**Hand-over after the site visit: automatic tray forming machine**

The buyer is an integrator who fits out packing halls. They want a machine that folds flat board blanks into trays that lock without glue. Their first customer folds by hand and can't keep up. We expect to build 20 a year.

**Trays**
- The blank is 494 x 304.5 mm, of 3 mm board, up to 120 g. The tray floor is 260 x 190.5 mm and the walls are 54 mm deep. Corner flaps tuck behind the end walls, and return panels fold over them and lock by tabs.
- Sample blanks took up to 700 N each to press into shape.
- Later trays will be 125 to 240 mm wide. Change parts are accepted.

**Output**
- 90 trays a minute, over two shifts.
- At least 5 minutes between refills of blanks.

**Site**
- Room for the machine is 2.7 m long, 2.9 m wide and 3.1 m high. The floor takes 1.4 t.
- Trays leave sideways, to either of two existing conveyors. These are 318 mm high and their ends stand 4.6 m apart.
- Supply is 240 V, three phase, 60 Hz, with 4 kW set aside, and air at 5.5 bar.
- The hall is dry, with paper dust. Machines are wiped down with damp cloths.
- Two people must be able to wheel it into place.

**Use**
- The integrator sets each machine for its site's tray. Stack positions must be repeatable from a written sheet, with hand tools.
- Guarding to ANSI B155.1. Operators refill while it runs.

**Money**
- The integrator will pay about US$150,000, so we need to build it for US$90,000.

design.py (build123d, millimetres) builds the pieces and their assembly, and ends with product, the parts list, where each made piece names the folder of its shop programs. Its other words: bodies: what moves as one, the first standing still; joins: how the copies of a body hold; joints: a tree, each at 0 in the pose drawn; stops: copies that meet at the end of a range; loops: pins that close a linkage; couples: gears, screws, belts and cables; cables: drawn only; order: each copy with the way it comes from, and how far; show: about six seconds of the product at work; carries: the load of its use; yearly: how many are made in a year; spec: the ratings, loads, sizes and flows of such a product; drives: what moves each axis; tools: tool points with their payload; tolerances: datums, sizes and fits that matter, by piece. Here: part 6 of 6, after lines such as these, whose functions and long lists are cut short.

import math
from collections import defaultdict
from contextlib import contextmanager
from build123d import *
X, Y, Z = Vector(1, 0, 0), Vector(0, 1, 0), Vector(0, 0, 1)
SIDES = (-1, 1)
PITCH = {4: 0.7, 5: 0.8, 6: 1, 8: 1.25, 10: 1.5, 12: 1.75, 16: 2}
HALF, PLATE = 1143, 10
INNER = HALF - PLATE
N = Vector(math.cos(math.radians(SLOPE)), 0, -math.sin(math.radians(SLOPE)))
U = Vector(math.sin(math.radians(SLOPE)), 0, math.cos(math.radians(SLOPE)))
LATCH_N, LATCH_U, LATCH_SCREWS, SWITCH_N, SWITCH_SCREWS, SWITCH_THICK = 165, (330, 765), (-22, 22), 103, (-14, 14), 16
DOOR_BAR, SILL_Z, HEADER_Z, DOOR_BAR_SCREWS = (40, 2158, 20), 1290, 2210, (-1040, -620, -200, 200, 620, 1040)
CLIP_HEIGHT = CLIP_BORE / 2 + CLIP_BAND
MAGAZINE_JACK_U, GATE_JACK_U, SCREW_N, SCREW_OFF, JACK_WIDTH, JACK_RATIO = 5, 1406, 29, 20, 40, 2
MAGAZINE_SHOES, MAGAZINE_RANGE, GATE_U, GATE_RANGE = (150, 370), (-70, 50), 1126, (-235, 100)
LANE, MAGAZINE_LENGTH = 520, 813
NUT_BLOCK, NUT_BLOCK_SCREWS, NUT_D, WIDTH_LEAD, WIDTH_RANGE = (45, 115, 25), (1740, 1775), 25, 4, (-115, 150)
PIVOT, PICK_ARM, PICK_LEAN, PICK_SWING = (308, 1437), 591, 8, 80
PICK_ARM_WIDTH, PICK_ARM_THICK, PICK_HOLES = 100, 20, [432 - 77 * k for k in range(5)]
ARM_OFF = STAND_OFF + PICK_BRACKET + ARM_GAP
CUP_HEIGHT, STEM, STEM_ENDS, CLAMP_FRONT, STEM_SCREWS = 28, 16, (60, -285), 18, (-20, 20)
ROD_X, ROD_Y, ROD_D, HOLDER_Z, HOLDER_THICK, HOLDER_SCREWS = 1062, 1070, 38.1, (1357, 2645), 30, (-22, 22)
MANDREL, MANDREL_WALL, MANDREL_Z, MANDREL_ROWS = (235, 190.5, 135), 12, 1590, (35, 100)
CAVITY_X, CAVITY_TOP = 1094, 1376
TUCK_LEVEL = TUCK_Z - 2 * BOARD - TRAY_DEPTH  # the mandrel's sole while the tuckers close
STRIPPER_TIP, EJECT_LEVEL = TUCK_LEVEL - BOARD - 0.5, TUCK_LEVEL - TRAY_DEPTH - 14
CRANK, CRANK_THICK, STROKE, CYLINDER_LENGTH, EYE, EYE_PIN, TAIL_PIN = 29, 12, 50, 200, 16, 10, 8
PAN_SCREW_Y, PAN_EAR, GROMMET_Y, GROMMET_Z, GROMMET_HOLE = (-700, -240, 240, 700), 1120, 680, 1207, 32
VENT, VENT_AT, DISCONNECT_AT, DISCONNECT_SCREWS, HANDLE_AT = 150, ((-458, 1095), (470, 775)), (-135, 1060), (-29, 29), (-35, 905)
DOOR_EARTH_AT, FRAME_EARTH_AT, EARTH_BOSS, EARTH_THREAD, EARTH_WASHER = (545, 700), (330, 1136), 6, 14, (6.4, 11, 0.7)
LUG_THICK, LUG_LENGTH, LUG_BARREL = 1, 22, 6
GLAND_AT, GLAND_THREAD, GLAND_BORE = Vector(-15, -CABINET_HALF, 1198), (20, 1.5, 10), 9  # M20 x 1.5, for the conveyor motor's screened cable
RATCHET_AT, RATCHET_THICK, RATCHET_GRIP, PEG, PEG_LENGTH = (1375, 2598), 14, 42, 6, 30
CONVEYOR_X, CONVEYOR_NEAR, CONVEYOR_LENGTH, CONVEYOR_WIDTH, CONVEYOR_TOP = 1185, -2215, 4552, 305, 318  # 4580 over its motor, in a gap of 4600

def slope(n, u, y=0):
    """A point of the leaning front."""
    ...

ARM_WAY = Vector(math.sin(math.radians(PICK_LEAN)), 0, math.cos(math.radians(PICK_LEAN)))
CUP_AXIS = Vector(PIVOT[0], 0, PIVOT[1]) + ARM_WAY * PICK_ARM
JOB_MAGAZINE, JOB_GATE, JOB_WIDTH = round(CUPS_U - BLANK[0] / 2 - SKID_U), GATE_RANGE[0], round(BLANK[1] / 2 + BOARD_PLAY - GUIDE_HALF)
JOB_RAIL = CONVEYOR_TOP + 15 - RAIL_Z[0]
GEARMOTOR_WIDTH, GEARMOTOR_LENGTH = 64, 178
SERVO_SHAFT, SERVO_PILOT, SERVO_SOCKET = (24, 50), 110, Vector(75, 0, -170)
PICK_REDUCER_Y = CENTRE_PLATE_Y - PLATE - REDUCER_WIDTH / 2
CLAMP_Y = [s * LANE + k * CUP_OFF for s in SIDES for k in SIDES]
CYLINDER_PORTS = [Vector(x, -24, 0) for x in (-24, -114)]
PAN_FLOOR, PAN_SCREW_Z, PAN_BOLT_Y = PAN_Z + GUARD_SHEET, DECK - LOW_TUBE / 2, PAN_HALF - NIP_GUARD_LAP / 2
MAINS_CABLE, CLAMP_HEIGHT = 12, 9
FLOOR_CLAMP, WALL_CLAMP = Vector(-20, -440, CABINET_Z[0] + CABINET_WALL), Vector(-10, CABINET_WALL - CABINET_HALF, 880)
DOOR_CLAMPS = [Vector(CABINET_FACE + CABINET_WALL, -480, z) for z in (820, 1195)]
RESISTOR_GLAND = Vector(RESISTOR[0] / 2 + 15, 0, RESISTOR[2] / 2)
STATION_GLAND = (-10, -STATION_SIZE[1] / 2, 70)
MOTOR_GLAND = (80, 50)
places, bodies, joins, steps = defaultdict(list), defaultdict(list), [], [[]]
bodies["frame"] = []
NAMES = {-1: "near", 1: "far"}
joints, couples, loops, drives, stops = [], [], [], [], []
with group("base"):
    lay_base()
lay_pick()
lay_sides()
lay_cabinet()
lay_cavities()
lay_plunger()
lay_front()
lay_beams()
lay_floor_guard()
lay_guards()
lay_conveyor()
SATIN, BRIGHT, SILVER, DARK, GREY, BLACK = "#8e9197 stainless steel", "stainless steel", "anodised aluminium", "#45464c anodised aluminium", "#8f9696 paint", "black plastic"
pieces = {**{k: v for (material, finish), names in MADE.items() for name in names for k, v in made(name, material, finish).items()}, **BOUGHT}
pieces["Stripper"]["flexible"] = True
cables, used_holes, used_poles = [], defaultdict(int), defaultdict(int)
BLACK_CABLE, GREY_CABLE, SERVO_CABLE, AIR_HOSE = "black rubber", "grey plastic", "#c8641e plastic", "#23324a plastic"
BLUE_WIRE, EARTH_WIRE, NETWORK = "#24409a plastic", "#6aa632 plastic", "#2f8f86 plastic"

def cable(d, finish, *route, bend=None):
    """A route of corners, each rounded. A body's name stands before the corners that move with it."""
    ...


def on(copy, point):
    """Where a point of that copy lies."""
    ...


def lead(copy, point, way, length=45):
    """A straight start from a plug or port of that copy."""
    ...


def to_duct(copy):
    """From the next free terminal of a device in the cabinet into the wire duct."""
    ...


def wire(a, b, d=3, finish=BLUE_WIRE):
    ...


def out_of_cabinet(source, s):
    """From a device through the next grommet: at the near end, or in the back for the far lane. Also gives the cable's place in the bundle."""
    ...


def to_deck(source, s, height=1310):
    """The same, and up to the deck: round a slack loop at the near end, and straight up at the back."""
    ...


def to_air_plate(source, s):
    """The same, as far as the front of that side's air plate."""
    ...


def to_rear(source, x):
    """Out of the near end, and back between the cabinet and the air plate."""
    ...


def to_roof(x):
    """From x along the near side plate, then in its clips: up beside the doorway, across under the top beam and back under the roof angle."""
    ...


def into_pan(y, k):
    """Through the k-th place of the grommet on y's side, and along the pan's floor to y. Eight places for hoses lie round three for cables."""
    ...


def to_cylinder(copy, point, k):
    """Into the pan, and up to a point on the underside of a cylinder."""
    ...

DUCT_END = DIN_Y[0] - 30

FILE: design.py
# Rails
#   240 V three phase, 32 A: mains inlet, disconnect, line filter, then three breakers. 4 mm2 cores; earth to the cabinet, the terminal strip, both doors and the frame.
#     Breaker-1, 16 A: both contactors in series, then the two servo drives, which share one DC link and the braking resistor on the cabinet's back.
#     Small breaker-1, 6 A: the inverter. Small breaker-2, 6 A: the power supply.
#   24 V, 20 A, of which 11 A is drawn: power supply, fused terminal strip, then controller, input output module, safety relay, network switch, drive logic and brakes, screen, fan.
#     Each motor relay takes its 24 V through two contacts of the safety relay in series, and its 0 V from the terminal strip.
#   Air, 5.5 bar: regulator with its dump valve, then the valve bank and one ejector a lane.
# Loads
#   Pick servo, 20 A peak, with brake and encoder: Servo drive-1, one orange hybrid cable of 2.5 mm2.
#   Lift servo, 27 A peak, with brake and encoder: Servo drive-2, one orange hybrid cable of 2.5 mm2 over the roof.
#   Conveyor motor, 1.5 A: the inverter, one screened cable down the rear leg.
#   Magazine motors, 2.5 A each: Motor relay-1 and -2, set to 10 mm/s of belt, two black leads each, the near pair looped under the magazine's arm.
#   Valve bank, ejector valves and vacuum switches, stack sensors, cylinder switches, start and stop buttons: the input output module.
#   Emergency stop, four door switches and the resistor's thermal switch: the safety relay. At once it cuts both magazine motors, drops the dump valve, tells the input output
#     module and makes the drives brake; 0.3 s later it sets safe torque off and the holding brakes, and opens both contactors. The plunger stops within 40 mm.
#   Reset button, in series with a break contact of each contactor: the safety relay, by two cores of the emergency stop's cable. Nothing runs again before reset and start.
#   Touch screen: 24 V from the terminal strip, data from the network switch. Fan: the terminal strip.
inlet = lead("Mains inlet-1", (0, 0, -30), -Z, 60)
floor, wall, (feed, back) = FLOOR_CLAMP + Z * CLAMP_HEIGHT, WALL_CLAMP + Y * CLAMP_HEIGHT, (at + X * CLAMP_HEIGHT for at in DOOR_CLAMPS)
cable(MAINS_CABLE, BLACK_CABLE, *inlet, (floor.X, 480, floor.Z), floor - Y * 120, (-35, -565, 900),
      "near cabinet door", feed - Y * 75, feed + Y * 220, (-80, DISCONNECT_AT[0], 880), on("Disconnect-1", (0, -36, -40)))
cable(MAINS_CABLE, BLACK_CABLE, "near cabinet door", on("Disconnect-1", (0, 36, -40)), (-80, DISCONNECT_AT[0], back.Z), back + Y * 220, back - Y * 75,
      "frame", (-25, -470, 1180), wall + Z * 140, wall - Z * 140, *to_duct("Line filter-1")[1::-1])
lug = lambda k: lead(f"Earth lug-{k}", (LUG_LENGTH, 0, LUG_THICK / 2), X, 40)
cable(5, EARTH_WIRE, *lead("Mains inlet-1", (0, -15, -30), -Z, 90), (10, 460, 745), *lug(2)[::-1])
cable(5, EARTH_WIRE, *to_duct("Terminal strip-1")[:2], (30, 350, 700), *lug(1)[::-1])
for k, s in enumerate(SIDES[::-1], 3):
    cable(5, EARTH_WIRE, *to_duct("Terminal strip-1")[:2], (20, 400, 700), (10, s * 520, 660), (-55, s * 550, 870), f"{NAMES[s]} cabinet door", *lug(k)[::-1])
for a, b in (*(("Line filter-1", breaker) for breaker in ("Breaker-1", "Small breaker-1", "Small breaker-2")), ("Breaker-1", "Contactor-1"), ("Contactor-1", "Contactor-2"),
             ("Small breaker-1", "Inverter-1"), ("Small breaker-2", "Power supply-1")):
    wire(a, b, 8, BLACK_CABLE)

cable(14, SERVO_CABLE, *to_rear("Servo drive-1", 530), (530, PICK_REDUCER_Y, 870), (530, PICK_REDUCER_Y, 1150), *lead("Pick servo-1", SERVO_SOCKET, Z, 136)[::-1])
cable(14, SERVO_CABLE, *to_rear("Servo drive-2", 340), (340, -700, 1297), *to_roof(340), (1340, 0, 2490), *lead("Lift servo-1", SERVO_SOCKET, Z, 200)[::-1])
cable(GLAND_BORE, GREY_CABLE, *to_duct("Inverter-1")[:2], (-45, -300, GLAND_AT.Z), GLAND_AT + Y * 170, GLAND_AT - Y * 75, (60, -700, 990), (120, -730, 625), (300, -1060, 630), (850, -1066, 640), (850, -1066, 200), (CONVEYOR_X + MOTOR_GLAND[1], -1040, 200),
      (CONVEYOR_X + MOTOR_GLAND[1], -1060, 245), (CONVEYOR_X + MOTOR_GLAND[1], -1900, 245), *lead("Conveyor gearmotor-1", (MOTOR_GLAND[0], 0, MOTOR_GLAND[1]), X, 80)[::-1])

route, _ = out_of_cabinet("Terminal strip-1", 1)
cable(5, EARTH_WIRE, *route, (FRAME_EARTH_AT[0], 1110, 960), *lug(5)[::-1])
wire("Servo drive-1", "Servo drive-2", 8, BLACK_CABLE)
for source, d, off in (("Servo drive-2", 8, 4), ("Safety relay-1", 5, -5)):
    route, _ = out_of_cabinet(source, 1)
    cable(d, BLACK_CABLE, *route, *lead("Braking resistor-1", RESISTOR_GLAND + Y * off, X, 70)[::-1])
for drive in ("Servo drive-1", "Servo drive-2"):
    wire("Contactor-2", drive, 8, BLACK_CABLE)
    wire("Terminal strip-1", drive)
for drive in ("Servo drive-1", "Servo drive-2", "Inverter-1"):
    wire("Safety relay-1", drive)
    wire("Network switch-1", drive, 5, NETWORK)
for device in ("Power supply-1", "Controller-1", "Input output module-1", "Safety relay-1", "Network switch-1"):
    for pole in ("24 V", "0 V"):
        wire("Terminal strip-1", device)
for k in (1, 2):
    for purpose in ("coil", "break contact"):
        wire("Safety relay-1", f"Contactor-{k}")
    for source in ("Safety relay-1", "Terminal strip-1", "Input output module-1"):  # 24 V, 0 V and the call to feed
        wire(source, f"Motor relay-{k}")
wire("Contactor-1", "Contactor-2")
wire("Safety relay-1", "Input output module-1")
wire("Network switch-1", "Controller-1", 5, NETWORK)
wire("Controller-1", "Input output module-1", 5, NETWORK)
route = to_duct("Terminal strip-1")
cable(4, GREY_CABLE, *route, (route[-1][0], DUCT_END, route[-1][2]), (100, DUCT_END, 1205), (40, -560, 1205), (-30, -570, 980), "near cabinet door", (-75, -560, 1100), *lead("Filter fan-1", (40, 0, -66), -Z, 20)[::-1])

for k, s in enumerate(SIDES, 1):
    lane, along_plate = NAMES[s], lambda u: slope(84, u, s * (INNER - 3.5))
    for off in (0, 22):
        spare = [(-175, -900, 1420 + off), (off - 280, -900, 1420 + off), (off - 280, -900, 1690)] if s < 0 else [(off - 280, 880, 1670)]
        cable(5, BLACK_CABLE, *to_deck(f"Motor relay-{k}", s), (70, s * 900, 1470), (-20, s * 900, 1570), f"{lane} magazine", (-150, s * 900, 1670),
              *spare, (-280, s * 640, 1580), (-280, s * 404, 1580),
              *lead(f"Belt gearmotor-{k}", (-GEARMOTOR_LENGTH, 0, GEARMOTOR_WIDTH / 2 - 3 + off / 4), -X, 60)[::-1], bend=80)
    plug = lead(f"Stack sensor-{k}", (-30, 27, 24), Y, 40)
    cable(5, GREY_CABLE, *to_deck("Input output module-1", s), (85, s * 1040, 1340), along_plate(40), along_plate(GATE_U + 150), slope(130, GATE_U + 150, s * 1060),
          f"{lane} gate", slope(130, GATE_U - 90, s * 1000), slope(50, GATE_U + 67, s * 960), slope(50, GATE_U + 67, plug[1].Y), *plug[::-1])
    plug = lead(f"Door switch-{k}", (30, 32, 8), Y, 50)
    cable(5, BLACK_CABLE, *to_deck("Safety relay-1", s), (80, s * 1030, 1340), along_plate(40) - N * 5, along_plate(LATCH_U[1] + s * 82) - N * 5, *plug[::-1])
    plug = lead(f"Door switch-{k + 2}", (30, 32, 8), Y, 40)
    cable(5, BLACK_CABLE, *to_deck("Safety relay-1", s, 1250), (600, s * 660, 1250), *into_pan(s * GROMMET_Y, 10), (1010, s * (PAN_BOLT_Y - 14), PAN_FLOOR + 3),
          (1380, s * (PAN_BOLT_Y - 14), PAN_FLOOR + 3), (1380, plug[1].Y, PAN_FLOOR + 3), (plug[1].X - 14, plug[1].Y, SILL_Z - 20), *plug[::-1])
    cable(5, BLACK_CABLE, *to_air_plate("Input output module-1", s), *lead(f"Ejector-{k}", (s * 17, 30, 40), X * s, 160)[::-1])
    for place_in_grommet, cylinder in enumerate((f"Cylinder-{2 * k - 1}", f"Cylinder-{2 * k}"), 8):
        cable(4, GREY_CABLE, *to_deck("Input output module-1", s, 1250), (600, s * 660, 1250), *to_cylinder(cylinder, (-70, -14, 0), place_in_grommet))

    # Vacuum: a tube up the outer arm to each stem, and a link under the stems that closes the ring.
    fittings = [[f"Cup fitting-{2 * i + row}" for row in (1, 2)] for i, y in enumerate(sorted(CLAMP_Y, key=abs)) if y * s > 0]
    port = lambda fitting, end, length: lead(fitting, (0, end * 14, 12), Y * end, length)
    for off, (upper, lower) in zip((0, 8), fittings):
        up_arm = lambda r: Vector(PIVOT[0], s * (INNER - ARM_OFF - PICK_ARM_THICK - CLIP_HEIGHT + 3 - 0.75 * off), PIVOT[1]) + ARM_WAY * r
        top = port(upper, 1, 44 - off)
        cable(6, BLACK_CABLE, *lead(f"Ejector-{k}", (2 * off - 8, 0, 70), Z, 50), (85, s * (1000 - off), 1000), (85, s * (990 - off), 1330), (190, s * (950 - off), 1630),
              "pick", up_arm(130), up_arm(PICK_ARM - 125), up_arm(PICK_ARM) + Vector(-42, s * -25, 15),
              "cups", CUP_AXIS + Y * s * (900 - off) + U * 60, CUP_AXIS + Y * s * (820 - off) - N * 50, (top[1].X, s * 740, top[1].Z), *top[::-1], bend=60)
        cable(6, BLACK_CABLE, "cups", port(upper, -1, 0)[0], port(lower, 1, 0)[0])
    cable(6, BLACK_CABLE, "cups", *port(fittings[0][1], -1, 40), *port(fittings[1][1], -1, 40)[::-1])

cable(5, BLACK_CABLE, *to_air_plate("Safety relay-1", -1), (176, -715, 1130), *lead("Regulator-1", (-88, 56, 38), Y, 74)[::-1])
cable(8, BLACK_CABLE, *to_air_plate("Input output module-1", 1), *lead("Valve bank-1", (36, 50, 20), X, 70)[::-1])

for k, (source, end) in enumerate((("Network switch-1", lead("Screen-1", (0, -50, -40), -Z, 40)), ("Safety relay-1", lead("Emergency stop-1", (0, 0, -50), -Z, 40)),
                                   ("Terminal strip-1", lead("Screen-1", (-40, -50, -40), -Z, 40)), ("Input output module-1", lead("Start button-1", (0, 0, -50), -Z, 40)))):
    off = Vector(4.5, 0, 0).rotate(Axis.Z, 90 * k)
    gland = on("Station-1", STATION_GLAND) + off
    way = [(700, 780, 1215), (740, 1050, 1210), (870, 1050, 1210), (900, 1116, 1256), (1330, 1122, 1256), (1424, 1158, 1256), (1424, 1158, 1440)]
    cable(6, GREY_CABLE, *to_deck(source, 1, 1250), *(Vector(p) + off * 1.5 for p in way), gland - Z * 75, gland + Z * 30, *end[::-1])
for first, second in (("Start button-1", "Stop button-1"), ("Emergency stop-1", "Reset button-1")):
    cable(4, GREY_CABLE, *lead(first, (0, 4, -50), -Z, 25), *lead(second, (0, 0, -50), -Z, 25)[::-1])

# Air
outlet = lambda z: lead("Regulator-1", (-115, z, 38), -X, 50)
behind = lambda z: [(195, -648, z), (300, -648, z), (300, 648, z), (195, 648, z)]
cable(8, AIR_HOSE, *outlet(-50), *lead("Ejector-1", (-30, 0, 30), -X, 170)[::-1])
cable(8, AIR_HOSE, *outlet(-37), *behind(780), *lead("Ejector-2", (30, 0, 30), X, 170)[::-1])
cable(10, AIR_HOSE, *outlet(-23), *behind(800), *lead("Valve bank-1", (36, -45, 20), X, 70)[::-1])
for k in range(4):
    for side, port_at in enumerate(CYLINDER_PORTS):
        off = 7 * (2 * k + side)
        cable(6, AIR_HOSE, *lead("Valve bank-1", (-36, 21 * k - 52.5, 12 + 16 * side), -X, 40 + off), (180, 936 + off, 1250), (480 + off, 936 + off, 1250),
              *to_cylinder(f"Cylinder-{k + 1}", port_at, 2 * k + side))

# The lanyard of the ratchet that turns the counters
cable(2, BRIGHT, (RATCHET_AT[0] - 24, HALF + RATCHET_GRIP / 2, RATCHET_AT[1] - 3), *((x, HALF + 8, z) for x, z in ((1290, 2600), (1075, 2490), (1120, 2430), (1175, 2480))), (ROD_X + HOLDER_SCREWS[0], HALF + 4, HOLDER_Z[1]), bend=60)

RODS = [f"{lane} {end} tucker rod" for lane in NAMES.values() for end in ("front", "rear")]
JOB = {f"{lane} {name}": round(turn) for lane in NAMES.values() for name, turn in (
    ("magazine height", JOB_MAGAZINE * 360 * JACK_RATIO / PITCH[16]), ("gate height", JOB_GATE * 360 * JACK_RATIO / PITCH[16]), ("width", JOB_WIDTH * 360 / WIDTH_LEAD))}
PLUNGER_TOP = 35  # the cups and the blank pass under the mandrels

product = {
    "name": "Dual-lane self-locking tray former",
    "yearly": 20,
    "pieces": {name: pieces[name] for name in places},
    "bodies": dict(bodies),
    "joins": joins,
    "joints": joints,
    "stops": stops,
    "loops": loops,
    "couples": couples,
    "drives": drives,
    "tools": [{"on": f"Cup-{k}", "at": list((places["Cup"][k - 1] * Location((0, 0, CUP_HEIGHT))).position), "payload_kg": 0.12} for k in (1, 3)]
             + [{"on": f"Mandrel web-{k}", "at": [CAVITY_X, s * LANE, MANDREL_Z], "payload_kg": 0.12} for k, s in enumerate(SIDES, 1)],
    "carries": [{"on": [f"Belt deck-{k}"], "newtons": 320} for k in (1, 2)],
    "cables": cables,
    "tolerances": {"together": [["Side plate", "Bearer"], ["Crosshead", "Ram"]]},  # screwed together, reamed through both for their dowels, and kept as pairs
    "order": steps[0],
    "show": [
        {"move": {**JOB, "guide rail": JOB_RAIL, "plunger": PLUNGER_TOP, "near feed": 20, "far feed": 20}, "seconds": 1},
        {"move": {"pick": PICK_SWING, "conveyor": 600}, "seconds": 1.2},
        {"move": {"pick": 0, "conveyor": 1100}, "seconds": 1},
        {"move": {"plunger": TUCK_LEVEL - MANDREL_Z, "near feed": 24, "far feed": 24, "conveyor": 1500}, "seconds": 0.9},
        {"move": {**dict.fromkeys(RODS, STROKE), "conveyor": 1750}, "seconds": 0.5},
        {"move": {**dict.fromkeys(RODS, 0), "plunger": EJECT_LEVEL - MANDREL_Z, "conveyor": 2000}, "seconds": 0.5},
        {"move": {"plunger": PLUNGER_TOP, "conveyor": 2450}, "seconds": 0.9},
    ],
    "spec": {"size": [None, CONVEYOR_LENGTH, 2743], "volts": 240, "watts": 4000,
             "grams": 1050000,
             "loads": [{"on": f"Mandrel web-{k}", "newtons": 700, "way": [0, 0, 1]} for k in (1, 2)],
             # a cup, its stem and its tee; the tubes beyond are cables, and the 0.6 bar is a vacuum
             "flows": [{"of": "air", "bar": 0.6, "in": list(on("Cup-1", (0, 0, 5))), "out": list(on("Cup fitting-1", (0, 10, 12))), "bore": 3.5}]},
}
